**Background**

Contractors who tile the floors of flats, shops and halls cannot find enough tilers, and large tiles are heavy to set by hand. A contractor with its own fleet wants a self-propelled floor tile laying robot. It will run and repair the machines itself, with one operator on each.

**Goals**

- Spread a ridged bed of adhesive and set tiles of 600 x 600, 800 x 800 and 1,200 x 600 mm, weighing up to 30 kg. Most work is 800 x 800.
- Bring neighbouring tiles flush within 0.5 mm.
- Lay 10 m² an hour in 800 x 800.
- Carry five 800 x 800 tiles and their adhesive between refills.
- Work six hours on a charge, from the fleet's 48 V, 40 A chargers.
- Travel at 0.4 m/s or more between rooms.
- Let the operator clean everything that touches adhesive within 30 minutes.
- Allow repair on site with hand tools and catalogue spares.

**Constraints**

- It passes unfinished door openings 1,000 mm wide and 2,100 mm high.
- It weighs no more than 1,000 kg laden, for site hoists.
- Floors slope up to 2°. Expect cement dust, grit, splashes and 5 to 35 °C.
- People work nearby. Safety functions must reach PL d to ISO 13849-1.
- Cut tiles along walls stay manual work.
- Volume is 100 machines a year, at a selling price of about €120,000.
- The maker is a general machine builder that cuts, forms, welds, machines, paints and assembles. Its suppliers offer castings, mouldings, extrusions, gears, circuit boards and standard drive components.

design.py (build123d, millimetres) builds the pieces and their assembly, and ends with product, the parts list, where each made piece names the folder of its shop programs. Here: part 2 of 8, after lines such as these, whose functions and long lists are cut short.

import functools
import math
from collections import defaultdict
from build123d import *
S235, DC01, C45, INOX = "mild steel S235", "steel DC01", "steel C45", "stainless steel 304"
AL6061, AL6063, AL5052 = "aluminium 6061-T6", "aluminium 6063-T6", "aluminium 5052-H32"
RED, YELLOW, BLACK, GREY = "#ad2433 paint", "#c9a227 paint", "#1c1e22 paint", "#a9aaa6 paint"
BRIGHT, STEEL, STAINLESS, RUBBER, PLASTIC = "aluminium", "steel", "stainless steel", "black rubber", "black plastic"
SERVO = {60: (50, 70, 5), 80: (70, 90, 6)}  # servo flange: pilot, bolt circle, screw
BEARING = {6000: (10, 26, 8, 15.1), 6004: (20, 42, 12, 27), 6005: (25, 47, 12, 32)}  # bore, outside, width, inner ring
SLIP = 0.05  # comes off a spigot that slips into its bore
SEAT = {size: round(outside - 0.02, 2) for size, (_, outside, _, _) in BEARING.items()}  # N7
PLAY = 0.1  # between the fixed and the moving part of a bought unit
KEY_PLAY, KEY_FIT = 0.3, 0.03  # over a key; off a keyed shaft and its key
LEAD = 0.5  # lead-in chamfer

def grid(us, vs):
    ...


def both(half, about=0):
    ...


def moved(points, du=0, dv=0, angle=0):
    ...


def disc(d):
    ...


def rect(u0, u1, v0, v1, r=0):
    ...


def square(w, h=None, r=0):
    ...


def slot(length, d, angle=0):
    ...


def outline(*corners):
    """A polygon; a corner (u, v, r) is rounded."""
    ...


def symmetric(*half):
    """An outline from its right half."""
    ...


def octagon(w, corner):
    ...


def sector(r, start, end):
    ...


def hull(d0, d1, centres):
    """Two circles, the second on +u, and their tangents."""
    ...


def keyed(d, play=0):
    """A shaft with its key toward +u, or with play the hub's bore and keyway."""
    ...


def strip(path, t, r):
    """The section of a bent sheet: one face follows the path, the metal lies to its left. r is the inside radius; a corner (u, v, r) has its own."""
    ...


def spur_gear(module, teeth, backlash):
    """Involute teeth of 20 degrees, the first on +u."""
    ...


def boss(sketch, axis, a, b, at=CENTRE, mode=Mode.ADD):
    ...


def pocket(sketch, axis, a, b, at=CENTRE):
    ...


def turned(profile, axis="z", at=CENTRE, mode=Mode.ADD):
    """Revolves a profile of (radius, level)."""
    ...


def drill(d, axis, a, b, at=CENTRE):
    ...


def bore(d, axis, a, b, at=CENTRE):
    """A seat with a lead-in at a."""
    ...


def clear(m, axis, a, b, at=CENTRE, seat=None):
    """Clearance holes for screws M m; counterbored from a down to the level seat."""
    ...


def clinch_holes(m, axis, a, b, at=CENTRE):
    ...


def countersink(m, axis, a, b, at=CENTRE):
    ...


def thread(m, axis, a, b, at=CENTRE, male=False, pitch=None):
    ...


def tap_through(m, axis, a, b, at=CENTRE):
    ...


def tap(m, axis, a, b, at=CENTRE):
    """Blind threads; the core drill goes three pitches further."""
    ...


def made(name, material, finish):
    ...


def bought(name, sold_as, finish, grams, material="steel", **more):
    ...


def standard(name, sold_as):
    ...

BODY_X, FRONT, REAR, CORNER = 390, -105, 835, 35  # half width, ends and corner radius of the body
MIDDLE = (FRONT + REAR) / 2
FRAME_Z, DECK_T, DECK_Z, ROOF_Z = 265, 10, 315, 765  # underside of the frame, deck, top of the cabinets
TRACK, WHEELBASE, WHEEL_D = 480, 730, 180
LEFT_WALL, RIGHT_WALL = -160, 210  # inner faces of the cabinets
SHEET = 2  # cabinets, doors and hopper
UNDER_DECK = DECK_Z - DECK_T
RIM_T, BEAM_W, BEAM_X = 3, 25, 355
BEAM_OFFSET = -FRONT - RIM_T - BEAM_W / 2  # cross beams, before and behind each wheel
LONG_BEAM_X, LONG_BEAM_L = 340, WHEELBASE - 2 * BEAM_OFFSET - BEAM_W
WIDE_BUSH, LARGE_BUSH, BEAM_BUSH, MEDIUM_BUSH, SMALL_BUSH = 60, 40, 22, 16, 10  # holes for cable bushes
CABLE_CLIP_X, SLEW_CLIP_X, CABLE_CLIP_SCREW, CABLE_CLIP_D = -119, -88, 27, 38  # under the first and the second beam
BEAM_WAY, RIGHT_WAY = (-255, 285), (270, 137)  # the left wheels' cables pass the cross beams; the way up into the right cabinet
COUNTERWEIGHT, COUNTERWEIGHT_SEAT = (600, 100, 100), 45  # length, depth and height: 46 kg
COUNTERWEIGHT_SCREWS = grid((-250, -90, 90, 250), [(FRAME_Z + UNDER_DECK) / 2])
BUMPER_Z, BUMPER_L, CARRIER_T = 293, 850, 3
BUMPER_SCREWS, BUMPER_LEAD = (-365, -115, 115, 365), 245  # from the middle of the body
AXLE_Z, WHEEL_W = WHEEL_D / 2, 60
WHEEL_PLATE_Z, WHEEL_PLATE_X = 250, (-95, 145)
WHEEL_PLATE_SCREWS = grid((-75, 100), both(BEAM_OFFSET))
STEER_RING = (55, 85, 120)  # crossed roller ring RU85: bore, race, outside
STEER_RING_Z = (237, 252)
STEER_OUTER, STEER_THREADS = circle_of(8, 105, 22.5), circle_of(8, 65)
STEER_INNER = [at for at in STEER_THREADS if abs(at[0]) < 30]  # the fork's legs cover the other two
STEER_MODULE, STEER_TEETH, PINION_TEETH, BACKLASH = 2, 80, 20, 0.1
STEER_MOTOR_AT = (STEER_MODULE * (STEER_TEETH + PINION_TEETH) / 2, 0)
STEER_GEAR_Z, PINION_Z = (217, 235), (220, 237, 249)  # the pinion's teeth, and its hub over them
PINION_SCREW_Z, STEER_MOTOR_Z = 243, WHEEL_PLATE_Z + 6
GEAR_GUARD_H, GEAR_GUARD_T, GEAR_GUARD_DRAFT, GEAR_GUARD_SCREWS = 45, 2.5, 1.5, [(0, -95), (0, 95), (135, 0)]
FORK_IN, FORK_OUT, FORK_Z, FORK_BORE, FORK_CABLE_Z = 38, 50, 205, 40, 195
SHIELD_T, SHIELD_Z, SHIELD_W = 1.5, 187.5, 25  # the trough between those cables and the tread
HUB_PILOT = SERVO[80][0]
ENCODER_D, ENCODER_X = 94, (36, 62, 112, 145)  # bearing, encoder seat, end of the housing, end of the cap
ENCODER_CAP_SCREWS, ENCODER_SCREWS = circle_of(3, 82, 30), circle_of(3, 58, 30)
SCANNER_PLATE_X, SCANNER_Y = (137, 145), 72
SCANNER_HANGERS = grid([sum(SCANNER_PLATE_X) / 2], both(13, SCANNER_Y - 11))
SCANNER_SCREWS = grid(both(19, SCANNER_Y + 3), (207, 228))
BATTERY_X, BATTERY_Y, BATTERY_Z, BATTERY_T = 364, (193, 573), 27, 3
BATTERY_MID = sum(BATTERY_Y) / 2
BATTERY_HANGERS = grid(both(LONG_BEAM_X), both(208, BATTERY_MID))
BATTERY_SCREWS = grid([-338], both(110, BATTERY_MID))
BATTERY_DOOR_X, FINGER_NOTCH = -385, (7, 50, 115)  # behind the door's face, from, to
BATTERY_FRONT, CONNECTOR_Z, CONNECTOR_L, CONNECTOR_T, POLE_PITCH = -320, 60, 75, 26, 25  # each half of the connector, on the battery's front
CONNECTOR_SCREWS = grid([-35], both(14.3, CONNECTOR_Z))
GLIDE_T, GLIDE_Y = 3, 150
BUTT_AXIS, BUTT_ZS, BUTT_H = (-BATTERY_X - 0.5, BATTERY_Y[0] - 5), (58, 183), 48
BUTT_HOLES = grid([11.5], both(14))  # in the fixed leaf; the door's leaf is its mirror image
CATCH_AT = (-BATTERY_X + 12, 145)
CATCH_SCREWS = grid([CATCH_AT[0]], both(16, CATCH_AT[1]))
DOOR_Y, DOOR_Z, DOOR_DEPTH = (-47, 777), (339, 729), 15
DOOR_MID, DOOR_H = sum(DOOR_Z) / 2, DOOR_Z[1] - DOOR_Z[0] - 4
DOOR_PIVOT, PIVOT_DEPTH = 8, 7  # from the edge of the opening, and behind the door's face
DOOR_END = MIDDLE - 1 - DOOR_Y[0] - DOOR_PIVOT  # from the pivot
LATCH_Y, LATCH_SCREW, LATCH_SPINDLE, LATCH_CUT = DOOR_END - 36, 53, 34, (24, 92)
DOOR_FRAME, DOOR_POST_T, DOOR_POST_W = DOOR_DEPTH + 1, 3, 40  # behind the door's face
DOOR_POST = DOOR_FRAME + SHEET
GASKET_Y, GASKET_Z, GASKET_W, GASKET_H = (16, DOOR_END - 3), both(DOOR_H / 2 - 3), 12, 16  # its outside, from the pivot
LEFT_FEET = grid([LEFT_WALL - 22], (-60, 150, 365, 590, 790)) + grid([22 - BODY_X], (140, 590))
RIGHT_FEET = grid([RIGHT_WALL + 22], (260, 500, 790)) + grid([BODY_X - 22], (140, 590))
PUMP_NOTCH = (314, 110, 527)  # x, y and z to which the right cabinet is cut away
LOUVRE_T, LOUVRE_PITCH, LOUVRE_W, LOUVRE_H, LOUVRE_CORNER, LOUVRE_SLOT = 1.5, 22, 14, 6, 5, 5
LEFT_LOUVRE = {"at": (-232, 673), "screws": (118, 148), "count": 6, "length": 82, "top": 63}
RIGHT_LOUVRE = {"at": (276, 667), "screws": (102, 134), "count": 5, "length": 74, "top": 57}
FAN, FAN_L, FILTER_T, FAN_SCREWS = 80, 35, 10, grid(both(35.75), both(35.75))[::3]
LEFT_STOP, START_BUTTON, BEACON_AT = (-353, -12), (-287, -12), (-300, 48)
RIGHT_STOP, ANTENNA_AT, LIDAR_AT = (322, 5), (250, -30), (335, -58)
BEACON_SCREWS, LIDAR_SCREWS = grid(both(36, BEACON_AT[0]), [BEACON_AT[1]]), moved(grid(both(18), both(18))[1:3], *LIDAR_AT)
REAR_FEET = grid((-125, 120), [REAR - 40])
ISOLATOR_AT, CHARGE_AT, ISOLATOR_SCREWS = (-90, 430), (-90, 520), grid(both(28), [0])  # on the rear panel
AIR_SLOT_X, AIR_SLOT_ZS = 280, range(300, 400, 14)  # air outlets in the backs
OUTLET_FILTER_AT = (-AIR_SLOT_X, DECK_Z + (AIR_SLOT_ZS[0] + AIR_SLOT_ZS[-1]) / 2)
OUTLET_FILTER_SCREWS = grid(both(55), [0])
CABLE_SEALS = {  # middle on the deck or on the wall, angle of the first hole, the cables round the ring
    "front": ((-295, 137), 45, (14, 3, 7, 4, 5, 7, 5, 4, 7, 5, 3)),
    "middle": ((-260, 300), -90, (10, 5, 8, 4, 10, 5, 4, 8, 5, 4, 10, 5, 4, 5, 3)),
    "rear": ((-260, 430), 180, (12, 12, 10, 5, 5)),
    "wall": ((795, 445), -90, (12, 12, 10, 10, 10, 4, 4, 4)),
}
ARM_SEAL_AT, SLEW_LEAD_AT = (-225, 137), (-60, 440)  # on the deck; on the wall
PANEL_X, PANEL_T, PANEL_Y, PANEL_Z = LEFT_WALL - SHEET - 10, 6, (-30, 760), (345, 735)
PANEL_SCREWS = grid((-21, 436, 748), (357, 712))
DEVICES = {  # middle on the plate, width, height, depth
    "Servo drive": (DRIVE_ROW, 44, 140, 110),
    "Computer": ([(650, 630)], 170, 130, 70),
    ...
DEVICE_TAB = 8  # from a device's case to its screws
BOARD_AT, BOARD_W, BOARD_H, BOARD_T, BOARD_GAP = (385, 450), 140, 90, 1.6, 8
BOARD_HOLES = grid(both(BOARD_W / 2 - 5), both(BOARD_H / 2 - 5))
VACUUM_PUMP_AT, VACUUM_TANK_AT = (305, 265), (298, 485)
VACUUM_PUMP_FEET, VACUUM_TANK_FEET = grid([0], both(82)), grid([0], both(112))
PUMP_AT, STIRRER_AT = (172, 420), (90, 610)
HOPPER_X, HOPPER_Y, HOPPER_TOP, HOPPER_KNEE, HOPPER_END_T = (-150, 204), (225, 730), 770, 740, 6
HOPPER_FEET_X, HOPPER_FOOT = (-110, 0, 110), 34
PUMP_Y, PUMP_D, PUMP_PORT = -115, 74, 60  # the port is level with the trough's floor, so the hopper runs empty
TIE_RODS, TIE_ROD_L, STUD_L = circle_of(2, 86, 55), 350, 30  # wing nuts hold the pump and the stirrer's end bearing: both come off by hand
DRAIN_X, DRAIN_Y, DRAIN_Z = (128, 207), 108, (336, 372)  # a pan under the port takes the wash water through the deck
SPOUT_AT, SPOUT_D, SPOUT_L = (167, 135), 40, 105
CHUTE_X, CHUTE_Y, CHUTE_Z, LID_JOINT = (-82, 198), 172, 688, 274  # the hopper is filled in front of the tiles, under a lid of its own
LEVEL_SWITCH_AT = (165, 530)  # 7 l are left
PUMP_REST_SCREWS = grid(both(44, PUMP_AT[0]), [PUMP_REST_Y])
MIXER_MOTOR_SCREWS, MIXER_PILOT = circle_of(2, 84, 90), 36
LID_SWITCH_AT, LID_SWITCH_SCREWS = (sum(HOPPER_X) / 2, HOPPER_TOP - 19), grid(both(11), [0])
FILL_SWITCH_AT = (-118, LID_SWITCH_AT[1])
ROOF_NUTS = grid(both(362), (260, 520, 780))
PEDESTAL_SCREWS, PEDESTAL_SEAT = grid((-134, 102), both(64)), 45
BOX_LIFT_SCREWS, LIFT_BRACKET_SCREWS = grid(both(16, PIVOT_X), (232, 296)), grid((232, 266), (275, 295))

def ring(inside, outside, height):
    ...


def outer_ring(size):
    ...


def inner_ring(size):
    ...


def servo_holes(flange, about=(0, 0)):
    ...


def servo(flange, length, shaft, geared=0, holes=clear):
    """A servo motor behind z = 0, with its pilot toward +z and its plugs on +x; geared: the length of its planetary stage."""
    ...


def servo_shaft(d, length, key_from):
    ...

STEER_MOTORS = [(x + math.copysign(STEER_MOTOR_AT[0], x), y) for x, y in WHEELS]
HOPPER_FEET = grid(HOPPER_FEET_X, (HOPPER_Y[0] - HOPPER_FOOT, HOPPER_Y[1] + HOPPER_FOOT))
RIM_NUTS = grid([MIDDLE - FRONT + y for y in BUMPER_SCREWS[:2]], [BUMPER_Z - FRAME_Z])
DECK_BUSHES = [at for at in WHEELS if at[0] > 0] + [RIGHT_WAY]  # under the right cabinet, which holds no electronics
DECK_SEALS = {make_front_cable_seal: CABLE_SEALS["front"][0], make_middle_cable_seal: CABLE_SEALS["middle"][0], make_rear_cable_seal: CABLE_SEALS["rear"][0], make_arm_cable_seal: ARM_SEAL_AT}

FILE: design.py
@made("Deck", S235, YELLOW)
def make_deck():
    with BuildPart() as p:
        boss(rect(-BODY_X, BODY_X, FRONT, REAR, CORNER), "z", -DECK_T, 0)
        pocket(rect(-115, 35, -55, 55, 15), "z", -DECK_T, 0)
        pocket(rect(-32, 45, -33, 33, 6), "z", -DECK_T, 0, [at for at in STEER_MOTORS if at[0] < 0])
        pocket(rect(-45, 32, -33, 33, 6), "z", -DECK_T, 0, [at for at in STEER_MOTORS if at[0] > 0])
        drill(WIDE_BUSH, "z", -DECK_T, 0, [*DECK_BUSHES, *DECK_SEALS.values()])
        drill(SPOUT_D + 3, "z", -DECK_T, 0, [SPOUT_AT])
        tap_through(10, "z", 0, -DECK_T, PEDESTAL_SCREWS)
        clear(6, "z", 0, -DECK_T, LEFT_FEET + RIGHT_FEET + REAR_FEET)
        tap_through(6, "z", 0, -DECK_T, HOPPER_FEET + PUMP_REST_SCREWS)
        tap_through(6, "z", 0, -DECK_T, moved(VACUUM_PUMP_FEET, *VACUUM_PUMP_AT) + moved(VACUUM_TANK_FEET, *VACUUM_TANK_AT))
    return p.part


def rim(front):
    leg, h = MIDDLE - FRONT, UNDER_DECK - FRAME_Z
    with BuildPart() as p:
        boss(strip([(-BODY_X, leg), (-BODY_X, 0), (BODY_X, 0), (BODY_X, leg)], RIM_T, CORNER - RIM_T), "z", 0, h)
        for x in both(BODY_X):
            clinch_holes(4, "x", x, x - math.copysign(RIM_T, x), RIM_NUTS)
        if front:
            drill(8, "x", *both(BODY_X), [(leg - BUMPER_LEAD, BUMPER_Z - FRAME_Z)])
            clear(8, "y", 0, RIM_T, [(side * x, z - FRAME_Z) for side in (-1, 1) for x, z in LIFT_BRACKET_SCREWS])
        else:
            clear(12, "y", 0, RIM_T, moved(COUNTERWEIGHT_SCREWS, 0, -FRAME_Z))
    return p.part


@made("Front rim", S235, YELLOW)
def make_front_rim():
    return rim(front=True)


@made("Rear rim", S235, YELLOW)
def make_rear_rim():
    return rim(front=False)


def cross_beam(clip_x=None, m=None, across=()):
    """Tapped below for the wheel plates and a cable clip, and across for what hangs on the rim; the inner two pass a wheel's cables."""
    with BuildPart() as p:
        boss(square(2 * BEAM_X, BEAM_W), "z", 0, UNDER_DECK - FRAME_Z)
        tap(8, "z", 0, 18, [(side * (TRACK / 2 + x), 0) for side in (-1, 1) for x, _ in WHEEL_PLATE_SCREWS[::2]])
        if clip_x:
            tap(6, "z", 0, 13, [(clip_x, 0)])
        if across:
            tap_through(m, "y", *both(BEAM_W / 2), moved(across, 0, -FRAME_Z))
        else:
            drill(BEAM_BUSH, "y", *both(BEAM_W / 2), moved([BEAM_WAY], 0, -FRAME_Z))
    return p.part


@made("Front beam", S235, YELLOW)
def make_front_beam():
    return cross_beam(CABLE_CLIP_X + CABLE_CLIP_SCREW, 8, [(side * x, z) for side in (-1, 1) for x, z in LIFT_BRACKET_SCREWS])


@made("Cross beam", S235, YELLOW)
def make_cross_beam():
    return cross_beam(SLEW_CLIP_X)


@made("Rear beam", S235, YELLOW)
def make_rear_beam():
    return cross_beam(m=12, across=COUNTERWEIGHT_SCREWS)


@made("Counterweight", S235, YELLOW)
def make_counterweight():  # balances the head at full reach; y = 0 on the rear rim, z = 0 at the deck's top
    length, depth, height = COUNTERWEIGHT
    with BuildPart() as p:
        boss(rect(*both(length / 2), -height, 0), "y", 0, depth)
        clear(12, "y", depth, 0, moved(COUNTERWEIGHT_SCREWS, 0, -DECK_Z), seat=COUNTERWEIGHT_SEAT)
    return p.part


@made("Long beam", S235, YELLOW)
def make_long_beam():
    with BuildPart() as p:
        boss(square(BEAM_W, LONG_BEAM_L), "z", 0, UNDER_DECK - FRAME_Z)
        tap(8, "z", 0, 20, [(0, y - MIDDLE) for _, y in BATTERY_HANGERS[:2]])
    return p.part


@bought("Cable clip", "rubber-lined cable clip 38 for M6", "zinc steel", 25)
def make_cable_clip():  # hangs from z = 0
    with BuildPart() as p:
        boss(disc(CABLE_CLIP_D + 4) - disc(CABLE_CLIP_D), "y", *both(7.5), [(0, -25)])
        boss(rect(-2, CABLE_CLIP_SCREW + 9, -2, 0) + rect(-2, 2, -5, 0), "y", *both(7.5))
        clear(6, "z", -2, 0, [(CABLE_CLIP_SCREW, 0)])
    return p.part


@made("Bumper carrier", AL5052, BRIGHT)
def make_bumper_carrier():
    with BuildPart() as p:
        boss(square(REAR - FRONT - 2 * CORNER, 32, 3), "x", 0, CARRIER_T)
        countersink(4, "x", CARRIER_T, 0, grid(BUMPER_SCREWS, [0]))
        drill(8, "x", 0, CARRIER_T, grid(both(BUMPER_LEAD), [0]))
    return p.part


@bought("Bump strip", "safety edge 25 x 18 x 850 with 8k2 resistor, adhesive back", "#4a4d52 rubber", 330, "rubber")
def make_bump_strip():
    with BuildPart() as p:
        boss(outline((0, -12.5), (18, -12.5, 11), (18, 12.5, 11), (0, 12.5)), "y", *both(BUMPER_L / 2))
        for side in (-1, 1):  # its end caps
            boss(outline((0, -14.5), (20, -14.5, 12), (20, 14.5, 12), (0, 14.5)), "y", side * BUMPER_L / 2, side * (BUMPER_L / 2 - 22))
    return p.part


# ---------------------------------------------------------------- wheel module


@made("Wheel plate", AL6061, BRIGHT)
def make_wheel_plate():
    (x0, x1), y, t = WHEEL_PLATE_X, BEAM_OFFSET + BEAM_W / 2, FRAME_Z - WHEEL_PLATE_Z
    with BuildPart() as p:
        boss(outline((x0, -y, 5), (x1, -y, 20), (x1, y, 20), (x0, y, 5)), "z", 0, t)
        drill(STEER_RING[1] + 3, "z", 0, t)
        bore(STEER_RING[2], "z", 0, STEER_RING_Z[1] - WHEEL_PLATE_Z)
        pocket(square(61, r=4.5), "z", t, STEER_MOTOR_Z - WHEEL_PLATE_Z, [STEER_MOTOR_AT])  # brings the motor's bearing near to the teeth
        drill(SERVO[60][0], "z", 0, t, [STEER_MOTOR_AT])
        tap_through(5, "z", STEER_RING_Z[1] - WHEEL_PLATE_Z, t, STEER_OUTER)
        countersink(5, "z", 0, t, servo_holes(60, STEER_MOTOR_AT))
        clear(8, "z", 0, t, WHEEL_PLATE_SCREWS, seat=8)
        tap_through(4, "z", 0, t, GEAR_GUARD_SCREWS)
        clear(4, "z", 0, t, SCANNER_HANGERS)
    return p.part


STEER_BEARING = "crossed roller bearing RU85 55 x 120 x 15, sealed"


@bought("Steering bearing outer ring", STEER_BEARING, STEEL, 620)
def make_steering_bearing_outer_ring():
    h = STEER_RING_Z[1] - STEER_RING_Z[0]
    with BuildPart() as p:
        add(ring(STEER_RING[1] + PLAY, STEER_RING[2] - SLIP, h))
        clear(5, "z", 0, h, STEER_OUTER, seat=6)
    return p.part


@bought("Steering bearing inner ring", STEER_BEARING, STEEL, 380)
def make_steering_bearing_inner_ring():
    h = STEER_RING_Z[1] - STEER_RING_Z[0]
    with BuildPart() as p:
        add(ring(*STEER_RING[:2], h))
        tap_through(5, "z", 0, h, STEER_THREADS)
    return p.part


@made("Steering gear", C45, "blackened steel")
def make_steering_gear():
    width, seat = STEER_GEAR_Z[1] - STEER_GEAR_Z[0], STEER_RING_Z[0] - STEER_GEAR_Z[0]
    low, high = (FORK_BORE - SLIP) / 2, (STEER_RING[0] - SLIP) / 2
    with BuildPart() as p:
        boss(spur_gear(STEER_MODULE, STEER_TEETH, BACKLASH), "z", 0, width)
        turned([(0, -5), (low - LEAD, -5), (low, LEAD - 5), (low, 0), (40, 0), (40, seat), (high, seat), (high, seat + 5 - LEAD), (high - LEAD, seat + 5), (0, seat + 5)])
        drill(30, "z", -5, seat + 5)
        clear(5, "z", 0, seat, STEER_INNER)
    return p.part


@made("Steering pinion", C45, "blackened steel")
def make_steering_pinion():
    teeth, hub = PINION_Z[1] - PINION_Z[0], PINION_Z[2] - PINION_Z[0]
    with BuildPart() as p:
        boss(spur_gear(STEER_MODULE, PINION_TEETH, BACKLASH), "z", 0, teeth)
        boss(disc(30), "z", teeth, hub)
        pocket(keyed(14, KEY_PLAY), "z", 0, hub)
        tap_through(4, "x", 15, 7, [(0, PINION_SCREW_Z - PINION_Z[0])])
    return p.part


def gear_pan(wall):
    """The room round gear and pinion, grown by a wall; z = 0 under the wheel plate."""
    big, small = [STEER_MODULE * (teeth + 2) + 8 + 2 * wall for teeth in (STEER_TEETH, PINION_TEETH)]
    with BuildPart() as p:
        extrude(hull(big, small, STEER_MOTOR_AT[0]), amount=GEAR_GUARD_H - GEAR_GUARD_T + wall, dir=(0, 0, -1), taper=GEAR_GUARD_DRAFT)
    return p.part


def fork_way(wall):
    """The room in which the fork turns, grown by a wall; it ends just under the gear."""
    r, top = math.hypot(FORK_OUT, FORK_OUT) + 3 + wall, STEER_GEAR_Z[0] - 2 - WHEEL_PLATE_Z
    with BuildPart() as p:
        turned([(0, -GEAR_GUARD_H), (r + (top + GEAR_GUARD_H) * math.tan(math.radians(GEAR_GUARD_DRAFT)), -GEAR_GUARD_H), (r, top), (0, top)])
    return p.part


@made("Gear guard", "ABS", PLASTIC)
def make_gear_guard():  # keeps fingers and mortar out of the teeth
    t = GEAR_GUARD_T
    with BuildPart() as p:
        add(gear_pan(t))
        for x, y in GEAR_GUARD_SCREWS:
            boss(Rot(0, 0, math.degrees(math.atan2(y, x))) * rect(-20, 7, -7, 7, 3), "z", -t, 0, [(x, y)])
        add(gear_pan(0), mode=Mode.SUBTRACT)
        add(fork_way(t))
        add(fork_way(0), mode=Mode.SUBTRACT)
        clear(4, "z", -t, 0, GEAR_GUARD_SCREWS)
    return p.part


STEER_MOTOR = "servo gear motor 48 V 200 W, planetary 25:1, shaft 14 x 35 for 1500 N radial, multi-turn absolute encoder"


@bought("Steering motor", STEER_MOTOR, BLACK, 2300)
def make_steering_motor():
    return servo(60, 170, 14, geared=65, holes=tap_through)


@bought("Steering motor shaft", STEER_MOTOR, STEEL, 93)
def make_steering_motor_shaft():
    return servo_shaft(14, 35, 8)


@bought("Motor collar", "closed-cell EPDM foam collar 104 x 86 for a gap of 40, adhesive foot", RUBBER, 35, "foam")
def make_motor_collar():  # shuts the deck's window round a steering motor; cut a third higher, and drawn as the deck presses it
    with BuildPart() as p:
        boss(rect(-60, 44, -43, 43, 6) - square(61, r=4.5), "z", 0, UNDER_DECK - FRAME_Z)
    return p.part


@made("Wheel fork", AL6061, BLACK)
def make_wheel_fork():  # about the axle
    top, under = STEER_GEAR_Z[0] - AXLE_Z, FORK_Z - AXLE_Z
    with BuildPart() as p:
        boss(symmetric((FORK_IN, under, 6), (FORK_IN, -FORK_OUT), (FORK_OUT, -FORK_OUT), (FORK_OUT, top)), "y", *both(FORK_OUT))
        drill(HUB_PILOT, "x", *both(FORK_OUT))
        drill(MEDIUM_BUSH, "x", *both(FORK_OUT), [(0, FORK_CABLE_Z - AXLE_Z)])
        drill(FORK_BORE, "z", under, top)
        clear(5, "z", under, top, STEER_INNER)
        tap_through(6, "x", FORK_OUT, FORK_IN, servo_holes(80))
        tap_through(5, "x", -FORK_OUT, -FORK_IN, ENCODER_CAP_SCREWS)
    return p.part


@made("Tyre shield", INOX, STAINLESS)
def make_tyre_shield():  # carries the cables over the tread, and keeps its grit off them; z = 0 under the fork's bridge
    t, w, floor = SHIELD_T, SHIELD_W / 2, SHIELD_Z - FORK_Z
    with BuildPart() as p:
        boss(strip([(-42, -t), (-w, -t), (-w, floor), (w, floor), (w, -t), (42, -t)], t, t), "x", *both(WHEEL_W / 2 + 1.5))
        clear(5, "z", -t, 0, STEER_INNER)
    return p.part


@bought("Wheel", "polyurethane drive wheel 180 x 60, iron hub, keyed bore 25", "#4b4a47 rubber", 3800, "polyurethane")
def make_wheel():
    r, w = WHEEL_D / 2, WHEEL_W / 2
    with BuildPart() as p:
        turned([(0, 0.2 - ENCODER_X[0]), (15.5, 0.2 - ENCODER_X[0]), (15.5, -w), (r - 4, -w), (r, 4 - w), (r, w - 4), (r - 4, w), (42, w), (42, -2), (0, -2)], "x")
        pocket(keyed(25, KEY_PLAY), "x", -ENCODER_X[0], 0)
    return p.part


WHEEL_MOTOR = "servo wheel gear motor 48 V 400 W, planetary 50:1, brake 2 N m, encoder"


@bought("Wheel motor", WHEEL_MOTOR, BLACK, 5000)
def make_wheel_motor():
    with BuildPart() as p:
        boss(disc(HUB_PILOT - SLIP), "x", 0, FORK_OUT)
        boss(square(86, r=6), "x", FORK_OUT, FORK_OUT + 10)
        boss(octagon(82, 26.5), "x", FORK_OUT + 10, 137)
        boss(octagon(88, 32.5), "x", 137, 145)
        boss(rect(-10, 10, 41, 53), "x", 100, 130)
        clear(6, "x", FORK_OUT, FORK_OUT + 10, servo_holes(80))
        drill(35 + PLAY, "x", 0, 40)
    return p.part


@bought("Wheel motor shaft", WHEEL_MOTOR, STEEL, 600)
def make_wheel_motor_shaft():
    with BuildPart() as p:
        turned([(0, -50), (12.5, -50), (12.5, -2), (17.5, -2), (17.5, 40 - PLAY), (0, 40 - PLAY)], "x")
        boss(keyed(25), "x", -28, -4)
        boss(disc(14 - KEY_FIT), "x", -66, -50)
        boss(keyed(14), "x", -96, -66)
    return p.part


@made("Encoder housing", AL6061, BLACK)
def make_encoder_housing():  # along z, from the wheel outward
    face, seat, end, _ = ENCODER_X
    pilot, race, width = (HUB_PILOT - SLIP) / 2, SEAT[6005] / 2, BEARING[6005][2]
    with BuildPart() as p:
        turned([(race + LEAD, face), (pilot - LEAD, face), (pilot, face + LEAD), (pilot, FORK_OUT), (ENCODER_D / 2, FORK_OUT), (ENCODER_D / 2, end), (34, end), (34, seat),
                (20.5, seat), (20.5, face + width), (race, face + width), (race, face + LEAD)])
        clear(5, "z", FORK_OUT, end, ENCODER_CAP_SCREWS)
        tap(4, "z", seat, seat - 10, ENCODER_SCREWS)
    return p.part


@made("Encoder cap", AL6061, BRIGHT)
def make_encoder_cap():
    *_, start, end = ENCODER_X
    with BuildPart() as p:
        turned([(0, end - 5), (31, end - 5), (31, start - 3), (33.4, start - 3), (33.9, start - 2.5), (33.9, start), (ENCODER_D / 2, start), (ENCODER_D / 2, end - 1), (ENCODER_D / 2 - 1, end), (0, end)])
        clear(5, "z", end, start, ENCODER_CAP_SCREWS, seat=end - 5)
        drill(8, "y", ENCODER_D / 2, 28, [(0, start + 14)])
    return p.part


WHEEL_ENCODER = "safety encoder 24 V 1 W, keyed hollow shaft 14, with spring plate"


@bought("Wheel encoder", WHEEL_ENCODER, BRIGHT, 170, "aluminium")
def make_wheel_encoder():
    with BuildPart() as p:
        turned([(12 + PLAY, 0), (33, 0), (33, 1), (25, 1), (25, 36), (12 + PLAY, 36)])
        clear(4, "z", 0, 1, ENCODER_SCREWS)
    return p.part


@bought("Wheel encoder hub", WHEEL_ENCODER, STEEL, 70)
def make_wheel_encoder_hub():
    with BuildPart() as p:
        boss(disc(24) - keyed(14, KEY_PLAY), "z", 1, 35)
    return p.part


WHEEL_BEARING = "sealed ball bearing 6005-2RS"


@bought("Wheel bearing outer ring", WHEEL_BEARING, STEEL, 55)
def make_wheel_bearing_outer_ring():
    return outer_ring(6005)


@bought("Wheel bearing inner ring", WHEEL_BEARING, STEEL, 25)
def make_wheel_bearing_inner_ring():
    return inner_ring(6005)


@made("Scanner plate", AL6061, BRIGHT)
def make_scanner_plate():
    t = SCANNER_PLATE_X[1] - SCANNER_PLATE_X[0]
    with BuildPart() as p:
        boss(rect(SCANNER_Y - 32, SCANNER_Y + 30, -50, 0, 2), "x", 0, t)
        tap(4, "z", 0, -11, [(t / 2, y) for _, y in SCANNER_HANGERS])
        clear(3, "x", 0, t, moved(SCANNER_SCREWS, 0, -WHEEL_PLATE_Z))
    return p.part


@bought("Safety scanner", "safety laser scanner 24 V 3 W, 270 degrees, protective field 3 m", PLASTIC, 300, "plastic")
def make_safety_scanner():  # hung head down, with its back on x = 0
    with BuildPart() as p:
        boss(rect(-50, 0, -25, 25, 3), "z", -50, -3)
        turned([(0, -82), (19, -82), (24, -50), (0, -50)], at=[(-25, 0)])
        tap_through(3, "x", 0, -10, moved(SCANNER_SCREWS, -SCANNER_Y - 3, -WHEEL_PLATE_Z))
    return p.part


# ---------------------------------------------------------------- battery box

BOX_HINGE_NUTS, DOOR_HINGE_NUTS = [[(BUTT_AXIS[0] + side * u, z + v) for z in BUTT_ZS for u, v in BUTT_HOLES] for side in (1, -1)]


@made("Battery box", DC01, RED)
def make_battery_box():  # about the middle of its floor
    y, h, t = (BATTERY_Y[1] - BATTERY_Y[0]) / 2, FRAME_Z - BATTERY_Z, BATTERY_T
    with BuildPart() as p:
        boss(strip([(-y - 30, h - t), (-y, h - t), (-y, 0), (y, 0), (y, h - t), (y + 30, h - t)], t, t), "x", *both(BATTERY_X))
        clear(8, "z", h - t, h, moved(BATTERY_HANGERS, 0, -BATTERY_MID))
        clinch_holes(6, "z", t, 0, moved(BATTERY_SCREWS, 0, -BATTERY_MID))
        clinch_holes(4, "y", -y, t - y, moved(BOX_HINGE_NUTS, 0, -BATTERY_Z))
        clear(4, "y", y - t, y, moved(CATCH_SCREWS, 0, -BATTERY_Z))
    return p.part


@made("Battery box end", DC01, RED)
def make_battery_box_end():
    y, t = (BATTERY_Y[1] - BATTERY_Y[0]) / 2 - BATTERY_T, BATTERY_T
    with BuildPart() as p:
        boss(rect(-y, y, t, FRAME_Z - BATTERY_Z - 8, t + 1), "x", 0, t)
    return p.part


@made("Battery door", DC01, RED)
def make_battery_door():  # about the middle of its face
    y, z, depth, edge = (BATTERY_Y[1] - BATTERY_Y[0]) / 2, (FRAME_Z - 3 - BATTERY_Z) / 2, -BATTERY_X - BATTERY_DOOR_X, 2 * SHEET
    with BuildPart() as p:
        boss(strip([(depth, y), (0, y), (0, -y), (depth, -y)], SHEET, SHEET), "z", *both(z - edge))
        boss(strip([(depth, z), (0, z), (0, -z), (depth, -z)], SHEET, SHEET), "y", *both(y - edge))
        clinch_holes(4, "y", -y, SHEET - y, moved(DOOR_HINGE_NUTS, -BATTERY_DOOR_X, -BATTERY_Z - z))
        pocket(rect(FINGER_NOTCH[0], 2 * depth, *FINGER_NOTCH[1:], 5), "y", y, y - SHEET, [(0, -BATTERY_Z - z)])
    return p.part


BUTT_HINGE = "stainless butt hinge 48 x 40 with 90 degree stop"


@bought("Butt hinge", BUTT_HINGE, STAINLESS, 45)
def make_butt_hinge():  # about its pin
    h = BUTT_H / 2
    with BuildPart() as p:
        boss(rect(5, 22, 2, 5), "z", -h, h)
        boss(rect(-2, 3, -9, -5.2), "z", -h, h)
        for a, b in ((-h, -10), (10, h)):
            boss(disc(9) + rect(0, 5, 2, 5) + rect(-2, 3, -9, 0), "z", a, b)
        boss(disc(5), "z", -h, h)
        countersink(4, "y", 2, 5, BUTT_HOLES)
    return p.part


@bought("Butt hinge leaf", BUTT_HINGE, STAINLESS, 30)
def make_butt_hinge_leaf():
    with BuildPart() as p:
        boss(rect(-20, -5.5, 2, 5), "z", *both(BUTT_H / 2))
        boss(disc(9) + rect(-5.5, -1, 2, 5) - disc(5 + PLAY), "z", *both(10 - PLAY))
        countersink(4, "y", 2, 5, [(-u, v) for u, v in BUTT_HOLES])
    return p.part


@bought("Magnet catch", "magnetic door catch 60 N", PLASTIC, 40)
def make_magnet_catch():
    with BuildPart() as p:
        boss(rect(BATTERY_DOOR_X + SHEET - CATCH_AT[0], 8, -22, 22), "y", -10, 0)
        pocket(rect(BATTERY_DOOR_X - CATCH_AT[0], -BATTERY_X - CATCH_AT[0], -22, 22), "y", -3, 0)
        tap_through(4, "y", 0, -10, moved(CATCH_SCREWS, -CATCH_AT[0], -CATCH_AT[1]))
    return p.part


@bought("Battery", "lithium iron phosphate battery 48 V 180 Ah with protection board, fuse 150 A, thermistor, pull handle and leads for a socket on its front", "#27303a paint", 70000)
def make_battery():  # z = 0 on the floor of its box
    with BuildPart() as p:
        boss(rect(BATTERY_FRONT, 340, -175, 175, 8), "z", GLIDE_T, 205)
        boss(rect(-350, BATTERY_FRONT, -130, 130), "z", 0, 4)
        tap_through(6, "x", BATTERY_FRONT, BATTERY_FRONT + 12, CONNECTOR_SCREWS)
        boss(rect(-362, -310, -65, 65, 10) - rect(-350, -310, -53, 53, 3), "z", 110, 126)
        clear(6, "z", 0, 4, moved(BATTERY_SCREWS, 0, -BATTERY_MID))
    return p.part


CONNECTOR = "two-pole battery connector 175 A for 35 mm2, socket and plug with pull handle"


@bought("Battery socket", CONNECTOR, "#2f6fb5 plastic", 170, "plastic")
def make_battery_socket():  # x = 0 on the battery's front
    with BuildPart() as p:
        boss(rect(-CONNECTOR_L, 0, *both(27.5, CONNECTOR_Z), 3), "x", -CONNECTOR_T, 0)
        pocket(rect(4 - CONNECTOR_T, -4, *both(23, CONNECTOR_Z)), "y", -22, 0)
        clear(6, "x", -CONNECTOR_T, 0, CONNECTOR_SCREWS)
    return p.part

@bought("Battery plug", CONNECTOR, "#2f6fb5 plastic", 190, "plastic")
def make_battery_plug():  # is pulled just behind the door, before the battery slides out
    with BuildPart() as p:
        boss(rect(0, CONNECTOR_L - 20, *both(27.5, CONNECTOR_Z), 3), "x", -CONNECTOR_T, -0.5)
        boss(rect(4 - CONNECTOR_T, -4, *both(23, CONNECTOR_Z)), "y", -20, 0)
        boss(rect(20, 32, *both(24, CONNECTOR_Z), 3), "x", -CONNECTOR_T - 22, -CONNECTOR_T)
    return p.part


@bought("Glide strip", "UHMW polyethylene glide strip 30 x 3 x 710, adhesive back", "white plastic", 60, "plastic")
def make_glide_strip():  # the battery slides out on two of them
    with BuildPart() as p:
        boss(square(710, 30), "z", 0, GLIDE_T)
    return p.part


# ---------------------------------------------------------------- cabinets: each a rolled shell with a folded wall and roof welded in

CABINET_H = ROOF_Z - DECK_Z
SILL_Y = (100, 630)  # the shell's foot flange, between the steering motors


def louvre_screws(louvre):
    return grid(both(louvre["screws"][0] / 2), both(louvre["screws"][1] / 2))


def shell(side, wall, louvre, feet):
    """Wraps the front, the outer side and the back of a cabinet; z = 0 on the deck."""
    x, vent = side * BODY_X, (louvre["at"][0], louvre["at"][1] - DECK_Z)
    path = [(wall, FRONT), (x, FRONT), (x, REAR), (wall, REAR)][::side]
    with BuildPart() as p:
        boss(strip(path, SHEET, CORNER - SHEET), "z", 0, CABINET_H)
        pocket(rect(x - SHEET, x + SHEET, SILL_Y[0] - 3, SILL_Y[1] + 3), "z", 0, 7)
        boss(strip([(x - side * 36, 0), (x, 0), (x, 12)][::side], SHEET, SHEET), "y", *SILL_Y)
        clinch_holes(6, "z", 0, SHEET, [at for at in feet if abs(at[0] - x) < 36])
        drill(FAN - 4, "y", FRONT, FRONT + SHEET, [vent])
        countersink(3, "y", FRONT, FRONT + SHEET, moved(FAN_SCREWS, *vent))
        clinch_holes(4, "y", FRONT, FRONT + SHEET, moved(louvre_screws(louvre), *vent))
        pocket(rect(*DOOR_Y, DOOR_Z[0] - DECK_Z, DOOR_Z[1] - DECK_Z, 2), "x", x, x - side * SHEET)
        if side > 0:
            pocket(rect(0, PUMP_NOTCH[0], -50, PUMP_NOTCH[2] - DECK_Z, 6), "y", FRONT, FRONT + SHEET)
        else:
            clear(4, "y", REAR - SHEET, REAR, moved(OUTLET_FILTER_SCREWS, OUTLET_FILTER_AT[0], OUTLET_FILTER_AT[1] - DECK_Z))
        pocket(slot(90, 6), "y", REAR - SHEET, REAR, grid([side * AIR_SLOT_X], AIR_SLOT_ZS))
    return p.part


@made("Left shell", DC01, RED)
def make_left_shell():
    return shell(-1, LEFT_WALL, LEFT_LOUVRE, LEFT_FEET)


@made("Right shell", DC01, RED)
def make_right_shell():
    return shell(1, RIGHT_WALL, RIGHT_LOUVRE, RIGHT_FEET)


def wall_and_roof(side, wall, feet):
    x, y0, y1, roof = side * (BODY_X - SHEET), FRONT + SHEET, REAR - SHEET, (CABINET_H - SHEET, CABINET_H)
    with BuildPart() as p:
        boss(strip([(wall + side * 36, 0), (wall, 0), (wall, CABINET_H), (wall + side * 20, CABINET_H)][::-side], SHEET, SHEET), "y", y0, y1)
        boss(outline((wall + side * 10, y0), (x, y0, CORNER - SHEET), (x, y1, CORNER - SHEET), (wall + side * 10, y1)), "z", *roof)
        clinch_holes(6, "z", 0, SHEET, [at for at in feet if abs(at[0] - wall) < 36])
        clinch_holes(6, "z", *roof, [at for at in ROOF_NUTS if side * at[0] > 0])
        if side < 0:
            drill(22.5, "z", *roof, [LEFT_STOP, START_BUTTON])  # 22 mm panel fittings
            drill(12, "z", *roof, [BEACON_AT])
            clear(4, "z", *roof, BEACON_SCREWS)
            drill(7.1, "x", wall - SHEET, wall, moved(PANEL_SCREWS, 0, -DECK_Z))
            drill(WIDE_BUSH, "x", wall - SHEET, wall, moved([CABLE_SEALS["wall"][0]], 0, -DECK_Z))
            drill(SMALL_BUSH, "x", wall - SHEET, wall, moved([SLEW_LEAD_AT], 0, -DECK_Z))
        else:
            drill(22.5, "z", *roof, [RIGHT_STOP, ANTENNA_AT])
            drill(12, "z", *roof, [LIDAR_AT])
            clear(4, "z", *roof, LIDAR_SCREWS)
            pocket(rect(FRONT - 20, PUMP_NOTCH[1], -50, PUMP_NOTCH[2] - DECK_Z, 6), "x", wall, wall + 40)
            pocket(rect(*both(26, WHEELBASE), -50, 24, 6), "x", wall, wall + 40)
    return p.part


@made("Left roof", DC01, RED)
def make_left_roof():
    return wall_and_roof(-1, LEFT_WALL, LEFT_FEET)


@made("Right roof", DC01, RED)
def make_right_roof():
    return wall_and_roof(1, RIGHT_WALL, RIGHT_FEET)


@made("Door post", DC01, RED)
def make_door_post():  # backs the door frame, and the latches hook behind it; its tabs are welded to roof and foot
    with BuildPart() as p:
        boss(strip([(16, CABINET_H - SHEET), (0, CABINET_H - SHEET), (0, SHEET), (16, SHEET)], DOOR_POST_T, DOOR_POST_T), "y", *both(DOOR_POST_W / 2))
    return p.part


@made("Door frame", DC01, RED)
def make_door_frame():  # a pan behind the opening, welded shut all round; the gaskets lie on it, and what gets past a door's edge runs out again
    y, z, inside = MIDDLE - FRONT - CORNER, DOOR_H / 2 + 12, SHEET - DOOR_POST
    with BuildPart() as p:
        boss(strip([(inside, -y), (0, -y), (0, y), (inside, y)], SHEET, SHEET), "z", *both(z - 2 * SHEET))
        boss(strip([(inside, -z), (0, -z), (0, z), (inside, z)], SHEET, SHEET), "y", *both(y - 2 * SHEET))
        for side in (-1, 1):
            pocket(rect(side * DOOR_POST_W / 2, side * (DOOR_END - GASKET_Y[0] - GASKET_W), *both(GASKET_Z[1] - GASKET_W - 1), 8), "x", -SHEET, 0)
    return p.part


@bought("Door seal", "hollow EPDM door gasket, D profile 12 x 16, adhesive back", RUBBER, 110, "rubber")
def make_door_seal():  # drawn free and solid: the frame presses it in by 2, and it keeps the latch under load
    (y0, y1), (z0, z1), w = GASKET_Y, GASKET_Z, GASKET_W
    with BuildPart() as p:
        boss(rect(y0, y1, z0, z1, w + 6) - rect(y0 + w, y1 - w, z0 + w, z1 - w, 6), "x", SHEET - PIVOT_DEPTH, SHEET - PIVOT_DEPTH + GASKET_H)
    return p.part


@bought("Foot seal", "polyurethane sealant, bead 4 x 7", "grey plastic", 75, "polyurethane")
def make_foot_seal():  # round the inside of the left cabinet, where it stands on the deck
    def floor(inset):
        wall, x, sill, y0, y1, r = LEFT_WALL - 36 - inset, SHEET - BODY_X + inset, 36 - BODY_X + inset, FRONT + SHEET + inset, REAR - SHEET - inset, CORNER - SHEET - inset
        a, b = SILL_Y[0] - inset, SILL_Y[1] + inset
        return outline((wall, y0), (wall, y1), (x, y1, r), (x, b), (sill, b), (sill, a), (x, a), (x, y0, r))

    with BuildPart() as p:
        boss(floor(0) - floor(4), "z", 0, 7)
    return p.part


@made("Cabinet door", DC01, RED)
def make_cabinet_door():  # about its pivot, at half height
    face, back, z, edge = -PIVOT_DEPTH, DOOR_DEPTH - PIVOT_DEPTH, DOOR_H / 2, 2 * SHEET
    with BuildPart() as p:
        boss(strip([(back, DOOR_END), (face, DOOR_END), (face, -5)], SHEET, SHEET), "z", *both(z - edge))
        boss(strip([(back, z), (face, z), (face, -z), (back, -z)], SHEET, SHEET), "y", 14, DOOR_END - edge)
        boss(rect(-5, 11, -z, z), "x", face, face + SHEET)
        pocket(square(*LATCH_CUT, 4), "x", face, face + SHEET, [(LATCH_Y, 0)])
        clear(4, "x", face, face + SHEET, grid([LATCH_Y], both(LATCH_SCREW)))
    return p.part


DOOR_HINGE = "concealed weld-on steel hinge 50"


@bought("Door hinge", DOOR_HINGE, "zinc steel", 40)
def make_door_hinge():  # about its pin
    inside = SHEET - PIVOT_DEPTH
    with BuildPart() as p:
        boss(rect(inside, inside + 4, -26, -11) + rect(inside, 8.5, -15, -11), "z", -25, 25)
        for a, b in ((-25, -12), (12, 25)):
            boss(rect(5.5, 8.5, -15, 4) + rect(0, 8.5, 0, 4) + disc(9), "z", a, b)
        boss(disc(5), "z", -25, 25)
    return p.part


@bought("Door hinge leaf", DOOR_HINGE, "zinc steel", 20)
def make_door_hinge_leaf():
    inside = SHEET - PIVOT_DEPTH
    with BuildPart() as p:
        boss(rect(inside, inside + 4, -2, GASKET_Y[0] - 1) + disc(9) - disc(5 + PLAY), "z", *both(12 - PLAY))
    return p.part


LATCH = "quarter-turn cabinet latch 36 x 118, IP65, with hanging lever, left or right hand"


def latch(way):
    """About its spindle, x = 0 on the door's face; the lever swings this way, away from the other door."""
    middle = [(0, -LATCH_SPINDLE)]
    with BuildPart() as p:
        boss(square(36, 118, 7), "x", -6, 0, middle)
        boss(square(LATCH_CUT[0] - 1, LATCH_CUT[1] - 1, 4), "x", 0, 16, middle)
        drill(12 + PLAY, "x", -6, 16)
        pocket(sector(10, *both(60, 270 + 45 * way)), "x", 10, 16)
        tap_through(4, "x", 0, -5.5, grid([0], both(LATCH_SCREW, -LATCH_SPINDLE)))
    return p.part


@bought("Left latch", LATCH, "polished aluminium", 140, "zinc")
def make_left_latch():
    return latch(1)


@bought("Right latch", LATCH, "polished aluminium", 140, "zinc")
def make_right_latch():
    return latch(-1)


@bought("Latch handle", LATCH, "polished aluminium", 60, "zinc")
def make_latch_handle():
    cam = DOOR_POST + DOOR_POST_T
    with BuildPart() as p:
        boss(slot(90, 16, 90), "x", -11, -6 - PLAY, [(0, -30)])
        boss(disc(12), "x", -6 - PLAY, cam)
        boss(sector(9.8, *both(15, 270)), "x", 10 + PLAY, 16)
        boss(square(7), "x", cam, cam + 2.8)
        tap_through(5, "x", cam + 2.8, cam - 11)
    return p.part


@bought("Latch cam", "cam 30 for the quarter-turn cabinet latch", "zinc steel", 16)
def make_latch_cam():  # its ramps draw the door onto its seal
    with BuildPart() as p:
        boss(rect(-10, 30, -10, 10, 5) - square(7.2), "x", 0, 3)
        for side in (-1, 1):
            pocket(outline(*[(0, side * 4), (2.4, side * 10), (0, side * 10)][::side]), "y", 10, 30)
    return p.part


def louvre_panel(louvre):
    """Flat on z = 0, louvres up, open toward -y."""
    (w, h), length, t = louvre["screws"], louvre["length"], LOUVRE_T
    rows = grid([0], [louvre["top"] - k * LOUVRE_PITCH for k in range(louvre["count"])])
    with BuildPart() as hood:
        with BuildSketch():
            Rectangle(length, LOUVRE_W)
        with BuildSketch(Plane.XY.offset(LOUVRE_H)):
            with Locations((0, 0.025 - LOUVRE_W / 2)):
                Rectangle(length - 2 * LOUVRE_H, 0.05)
        loft(ruled=True)
    with BuildPart() as p:
        boss(square(w + 20, h + 20, LOUVRE_CORNER), "z", 0, t)
        add([Pos(*at, t) * hood.part for at in rows])
        add([Pos(*at, 0) * hood.part for at in rows], mode=Mode.SUBTRACT)
        pocket(square(w, h + 20), "z", t + LOUVRE_H - 0.5, t + LOUVRE_H)  # deburred lips
        pocket(slot(length - 10, LOUVRE_SLOT), "z", 0, t, [(0, -h / 2)])
        clear(4, "z", 0, t, louvre_screws(louvre))
    return p.part


@made("Left louvre panel", DC01, RED)
def make_left_louvre_panel():
    return louvre_panel(LEFT_LOUVRE)


@made("Right louvre panel", DC01, RED)
def make_right_louvre_panel():
    return louvre_panel(RIGHT_LOUVRE)


@bought("Fan", "filter fan 80 x 35, 24 V 2 W", PLASTIC, 110, "plastic")
def make_fan():  # blows inward, so that no dust comes in
    grille, cross = FILTER_T - SHEET, square(FAN - 2, 4) + square(4, FAN - 2)
    with BuildPart() as p:
        boss(square(FAN, r=4) - disc(FAN - 4), "y", 0, FAN_L)
        boss(disc(32), "y", grille + 4, FAN_L)
        boss(cross, "y", grille, grille + 2)
        boss(cross, "y", FAN_L - 4, FAN_L)
        tap_through(3, "y", 0, FAN_L, FAN_SCREWS)
    return p.part


@bought("Filter mat", "open-cell foam filter mat G3, 76 x 10", PLASTIC, 2, "foam")
def make_filter_mat():  # is changed from outside, behind the louvre panel
    with BuildPart() as p:
        boss(disc(FAN - 4), "y", 0, FILTER_T)
    return p.part


@bought("Outlet filter", "outlet filter 124 x 124 x 10, IP54: a mat G3 in a sealed frame with two threaded inserts", PLASTIC, 45, "plastic")
def make_outlet_filter():  # behind the left cabinet's air slots
    with BuildPart() as p:
        boss(square(124, r=4), "y", -FILTER_T, 0)
        tap_through(4, "y", 0, -FILTER_T, OUTLET_FILTER_SCREWS)
    return p.part


@bought("Fan guard", "wire finger guard 80", "chrome", 20)
def make_fan_guard():
    wire = 1.6
    with BuildPart() as p:
        for d in range(16, FAN, 12):
            boss(disc(d + wire) - disc(d - wire), "y", 0, wire)
        boss(slot(100, 2 * wire, 45) + slot(FAN - 4, wire, -45), "y", 0, wire)
        boss(disc(8), "y", 0, wire, FAN_SCREWS)
        clear(3, "y", 0, wire, FAN_SCREWS)
    return p.part


@made("Rear panel", DC01, RED)
def make_rear_panel():
    with BuildPart() as p:
        boss(strip([(-54, 0), (0, 0), (0, CABINET_H), (-54, CABINET_H)], SHEET, SHEET), "x", LEFT_WALL + 1, RIGHT_WALL - 1)
        clinch_holes(6, "z", 0, CABINET_H, moved(REAR_FEET, 0, -REAR))
        drill(22.5, "y", -SHEET, 0, moved([ISOLATOR_AT, CHARGE_AT], 0, -DECK_Z))
        clear(5, "y", -SHEET, 0, moved(ISOLATOR_SCREWS, ISOLATOR_AT[0], ISOLATOR_AT[1] - DECK_Z))
    return p.part


def panel_fitting(head, below):
    """A 22 mm panel fitting on z = 0; head: its profile."""
    with BuildPart() as p:
        turned([(0, -below), (9.5, -below), (9.5, -12), (11, -12), (11, 0), *head])
        thread(22, "z", 0, -12, male=True, pitch=1)
    return p.part


@bought("Stop button", "emergency stop button 22 mm, two break contacts", "#c0281e plastic", 60, "plastic")
def make_stop_button():
    return panel_fitting([(17, 0), (17, 13), (20, 15), (20, 21), (16, 24), (0, 24)], 45)


@bought("Start button", "push button 22 mm", "chrome", 30)
def make_start_button():
    return panel_fitting([(14, 0), (14, 14), (11, 14), (11, 19), (0, 19)], 40)


@bought("Antenna", "wireless puck antenna, 22 mm mount", "white plastic", 60, "plastic")
def make_antenna():
    return panel_fitting([(21, 0), (21, 22), (16, 29), (0, 30)], 20)


@bought("Isolator", "battery isolator switch 48 V 200 A with key and threaded flange", "#c0281e plastic", 250)
def make_isolator():  # z = 0 on the outside of the panel
    with BuildPart() as p:
        boss(slot(72, 32), "z", -8, -SHEET)
        turned([(0, -45), (22, -45), (22, -SHEET), (11, -SHEET), (11, 14), (0, 14)])
        boss(square(20, 6), "z", 14, 34)
        tap_through(5, "z", -SHEET, -8, ISOLATOR_SCREWS)
    return p.part


@bought("Charge socket", "charging socket 48 V 40 A, 22 mm mount", PLASTIC, 80, "plastic")
def make_charge_socket():
    return panel_fitting([(18, 0), (18, 16), (0, 16)], 35)


@bought("Panel nut", "panel nut M22 x 1", PLASTIC, 4, "plastic")
def make_panel_nut():
    with BuildPart() as p:
        boss(octagon(29, 8.5) - disc(22), "z", -6, 0)
        thread(22, "z", 0, -6, pitch=1)
    return p.part


@bought("Beacon", "signal lamp 24 V 3 W", "#d9d3d8 plastic", 160, "plastic")
def make_beacon():
    with BuildPart() as p:
        boss(outline((-46, 0), (46, 0), (46, 70, 5), (-46, 70, 5)), "y", -14, 14)
        tap_through(4, "z", 0, 10, moved(BEACON_SCREWS, -BEACON_AT[0], -BEACON_AT[1]))
    return p.part


@bought("Mapping lidar", "mapping lidar 24 V 4 W, 360 degrees", PLASTIC, 250, "plastic")
def make_mapping_lidar():
    with BuildPart() as p:
        boss(square(46, r=4), "z", 0, 44)
        turned([(0, 44), (21, 44), (18, 78), (0, 78)])
        tap_through(4, "z", 0, 10, moved(LIDAR_SCREWS, -LIDAR_AT[0], -LIDAR_AT[1]))
    return p.part


# ---------------------------------------------------------------- electrical plate


def device_screws(name, at=(0, 0)):
    _, w, h, _ = DEVICES[name]
    return moved(grid(both(w / 2 + DEVICE_TAB), [0]) if w > 2 * h else grid([0], both(h / 2 + DEVICE_TAB)), *at)


@made("Electrical plate", AL5052, BRIGHT)
def make_electrical_plate():
    with BuildPart() as p:
        boss(rect(*PANEL_Y, *PANEL_Z, 5), "x", -PANEL_T, 0)
        clear(5, "x", -PANEL_T, 0, PANEL_SCREWS)
        tap_through(4, "x", -PANEL_T, 0, [hole for name in DEVICES for at in DEVICES[name][0] for hole in device_screws(name, at)])
        drill(4.2, "x", -PANEL_T, 0, moved(BOARD_HOLES, *BOARD_AT))
    return p.part


@standard("Plate standoff", "STANDOFF M5x12")
def make_plate_standoff():
    return ring(5, 7.1, 12)


@standard("Board standoff", "STANDOFF M3x14")
def make_board_standoff():
    return ring(3, 4.2, PANEL_T + BOARD_GAP)


def device(name, fins=0):
    """A case on the plate, toward -x, with two tabs and two rows of plugs."""
    _, w, h, depth = DEVICES[name]
    tab = 4 * DEVICE_TAB
    with BuildPart() as p:
        boss(square(w + tab, h) if w > 2 * h else square(min(w, 30), h + tab), "x", -3, 0)
        boss(square(w, h, 2), "x", -depth, 0)
        boss(square(0.5 * w, 0.2 * h), "x", -depth - 8, -depth, grid([0], both(0.3 * h)))
        if fins:
            pocket(square(6, 4), "z", -h / 2, h / 2, grid([-14 - 12 * k for k in range(fins)], [w / 2 - 2]))
        clear(4, "x", -3, 0, device_screws(name))
    return p.part


@bought("Servo drive", "two-axis EtherCAT servo drive 48 V, 25 A rated, 70 A peak, with 24 V logic supply, brake outputs, safe stop, safely limited speed and safe torque off", "#30343a paint", 750, "aluminium")
def make_servo_drive():
    return device("Servo drive", fins=7)


@bought("Computer", "fanless vision computer 24 V 45 W", "#30343a paint", 2200, "aluminium")
def make_computer():
    return device("Computer", fins=4)


@bought("Controller", "EtherCAT motion controller 24 V 8 W with 16 inputs and outputs", "#70757c plastic", 500, "plastic")
def make_controller():
    return device("Controller")


@bought("Network switch", "gigabit switch 24 V 5 W with wireless link", "#27406e paint", 400)
def make_network_switch():
    return device("Network switch")


@bought("Safety controller", "modular safety controller 24 V 10 W, PL e: 32 inputs, two of them for 8k2 edges, speed monitor for four encoders, 8 outputs with timed stop, safety over EtherCAT", "yellow plastic", 700, "plastic")
def make_safety_controller():
    return device("Safety controller")


@bought("Converter", "DC converter 48 V to 24 V 480 W", BRIGHT, 1400, "aluminium")
def make_converter():
    return device("Converter", fins=7)


@bought("Contactor", "DC contactor 48 V 200 A, coil 24 V", PLASTIC, 450, "plastic")
def make_contactor():
    return device("Contactor")


@bought("Precharge relay", "precharge relay with resistor 22 ohm and fuse 5 A, coil 24 V, mirror contact", "#b8962e paint", 120, "aluminium")
def make_precharge_relay():  # bridges the second contactor only, so the first one parts it from the battery
    return device("Precharge relay")


@bought("Main fuse", "fuse 80 V 125 A in holder", PLASTIC, 200, "plastic")
def make_main_fuse():
    return device("Main fuse")


@bought("Drive fuses", "nine-way fuse block 80 V 150 A with fuses 16 A to 50 A and a minus bar", PLASTIC, 600, "plastic")
def make_drive_fuses():
    return device("Drive fuses")


@bought("Fuse block", "fuse block 80 V with fuses 40 A and 15 A and a minus bar", PLASTIC, 220, "plastic")
def make_fuse_block():
    return device("Fuse block")


@bought("Branch breaker", "electronic circuit breaker 24 V 40 A, eight current-limiting channels of 1 A to 10 A, with a minus bar", "#70757c plastic", 200, "plastic")
def make_branch_breaker():  # a short trips its own channel before the converter's voltage falls
    return device("Branch breaker")


@made("Output board", "FR4", "green plastic")
def make_output_board():  # switches the lamps, vibrators, vacuum pump, release valve, fans and beacon
    with BuildPart() as p:
        boss(square(BOARD_W, BOARD_H), "z", 0, BOARD_T)
        drill(3.2, "z", 0, BOARD_T, BOARD_HOLES)
    return p.part


@bought("Vacuum pump", "diaphragm vacuum pump 24 V 60 W, 40 l/min, with filter and rubber feet", BLACK, 2400, "aluminium")
def make_vacuum_pump():
    with BuildPart() as p:
        boss(square(60, 184, 6), "z", 0, 5)
        boss(rect(-35, 35, -68, -8, 5), "z", 5, 110)
        boss(disc(64), "y", -8, 68, [(0, 42)])
        boss(disc(12), "z", 110, 124, [(0, -38)])
        clear(6, "z", 0, 5, VACUUM_PUMP_FEET)
    return p.part


@bought("Vacuum tank", "vacuum tank 1.5 l with check valve and pressure switch", BRIGHT, 900, "aluminium")
def make_vacuum_tank():
    with BuildPart() as p:
        boss(square(50, 244, 6), "z", 0, 5)
        turned([(0, -98), (30, -98), (50, -80), (50, 80), (30, 98), (0, 98)], "y", [(0, 53)])
        boss(disc(12), "z", 100, 116, grid([0], both(50)))
        clear(6, "z", 0, 5, VACUUM_TANK_FEET)
    return p.part


# ---------------------------------------------------------------- hopper and pump

TROUGH_R = HOPPER_X[1] - PUMP_AT[0]
HOPPER_L = HOPPER_Y[1] - HOPPER_Y[0]


@made("Hopper", INOX, STAINLESS)
def make_hopper():  # about the feed screw
    (x0, x1), top, knee = [x - PUMP_AT[0] for x in HOPPER_X], HOPPER_TOP - PUMP_AT[1], HOPPER_KNEE - PUMP_AT[1]
    slope = math.atan2(knee, -x0) + math.asin(TROUGH_R / math.hypot(x0, knee))
    with BuildPart() as p:
        boss(strip([(x0, top), (x0, knee, 20), (x1, knee - (x1 - x0) * math.tan(slope), TROUGH_R - SHEET), (x1, top)], SHEET, SHEET), "y", 0, HOPPER_L)
    return p.part


def hopper_end(way):
    """y = 0 against the hopper, z = 0 on the deck; its foot points along way."""
    t, pump, stirrer = way * HOPPER_END_T, (PUMP_AT[0], PUMP_AT[1] - DECK_Z), (STIRRER_AT[0], STIRRER_AT[1] - DECK_Z)
    with BuildPart() as p:
        boss(strip([(way * (HOPPER_FOOT + 12), 0), (0, 0), (0, HOPPER_TOP - DECK_Z)][::-way], HOPPER_END_T, 2 * HOPPER_END_T), "x", HOPPER_X[0] - 4, HOPPER_X[1] + 4)
        clear(6, "z", 0, HOPPER_END_T, grid(HOPPER_FEET_X, [way * HOPPER_FOOT]))
        pocket(outline((-125, 35, 10), (130, 35, 10), (-125, 255, 10)), "y", 0, t)
        if way < 0:
            drill(PUMP_PORT, "y", 0, t, [pump])
            drill(MIXER_PILOT, "y", 0, t, [stirrer])
            pocket(rect(CHUTE_X[0] - SHEET, CHUTE_X[1] + SHEET, CHUTE_Z - DECK_Z, HOPPER_TOP - DECK_Z), "y", 0, t)
            tap_through(6, "y", t, 0, moved(TIE_RODS, *pump) + moved(MIXER_MOTOR_SCREWS, *stirrer))
        else:
            drill(MIXER_PILOT, "y", 0, t, [pump, stirrer])
            tap_through(6, "y", t, 0, moved(MIXER_MOTOR_SCREWS, *pump) + moved(MIXER_MOTOR_SCREWS, *stirrer))
            tap_through(12, "y", t, 0, moved([LEVEL_SWITCH_AT], 0, -DECK_Z))
        x, z = FILL_SWITCH_AT if way < 0 else LID_SWITCH_AT
        tap_through(4, "y", t, 0, moved(LID_SWITCH_SCREWS, x, z - DECK_Z))
    return p.part


@made("Hopper front", INOX, STAINLESS)
def make_hopper_front():
    return hopper_end(-1)


@made("Hopper back", INOX, STAINLESS)
def make_hopper_back():
    return hopper_end(1)


CHUTE_PATH = [(CHUTE_Y, HOPPER_TOP), (CHUTE_Y, HOPPER_KNEE), (HOPPER_Y[0] - 14, CHUTE_Z), (HOPPER_Y[0], CHUTE_Z)]


@made("Fill chute", INOX, STAINLESS)
def make_fill_chute():
    with BuildPart() as p:
        boss(strip(CHUTE_PATH, SHEET, SHEET), "x", *CHUTE_X)
    return p.part


@made("Chute cheek", INOX, STAINLESS)
def make_chute_cheek():
    with BuildPart() as p:
        boss(outline(*CHUTE_PATH, (HOPPER_Y[0], HOPPER_TOP)), "x", 0, SHEET)
    return p.part


@made("Drain pan", INOX, STAINLESS)
def make_drain_pan():  # open toward the hopper's front, to which it is welded; z = 0 under its floor
    (x0, x1), h, back, edge = DRAIN_X, DRAIN_Z[1] - DRAIN_Z[0], HOPPER_Y[0] - HOPPER_END_T, 2 * SHEET
    with BuildPart() as p:
        boss(strip([(x0, h), (x0, 0), (x1, 0), (x1, h)], SHEET, SHEET), "y", DRAIN_Y + edge, back)
        boss(strip([(DRAIN_Y, h), (DRAIN_Y, 0), (back, 0)], SHEET, SHEET), "x", x0 + edge, x1 - edge)
        drill(SPOUT_D - 2 * SHEET, "z", 0, SHEET, [SPOUT_AT])
    return p.part


@made("Drain spout", INOX, STAINLESS)
def make_drain_spout():  # takes a hose of 40, or stands over a tub
    return ring(SPOUT_D - 2 * SHEET, SPOUT_D, SPOUT_L)


@made("Fill lid", INOX, STAINLESS)
def make_fill_lid():  # the tile tray keeps it in place; it is lifted by its front edge
    left, right, front, step = HOPPER_X[0] - 4, HOPPER_X[1] + 4, CHUTE_Y - 12, HOPPER_Y[0] - HOPPER_END_T - 12
    with BuildPart() as p:
        boss(outline((left, LID_JOINT, 5), (left, step, 5), (CHUTE_X[0] - 10, step, 3), (CHUTE_X[0] - 10, front, 5), (right, front, 5), (right, LID_JOINT, 5)), "z", 0, SHEET)
    return p.part


@made("Hopper lid", INOX, STAINLESS)
def make_hopper_lid():
    with BuildPart() as p:
        boss(rect(HOPPER_X[0] - 4, HOPPER_X[1] + 4, LID_JOINT + 1 - HOPPER_Y[0], HOPPER_L + HOPPER_END_T, 5), "z", 0, SHEET)
        boss(square(84, 60, 8), "z", 0, SHEET, [(LID_SWITCH_AT[0], HOPPER_L)])  # a tab to lift it by, over the lid switch
    return p.part


@bought("Lid switch", "inductive safety switch 24 V, two channels, range 5", "yellow plastic", 60, "plastic")
def make_lid_switch():  # stops the stirrer and the feed screw while a lid is off
    with BuildPart() as p:
        boss(square(36, 34, 2), "y", 0, 10)
        clear(4, "y", 0, 10, LID_SWITCH_SCREWS)
    return p.part
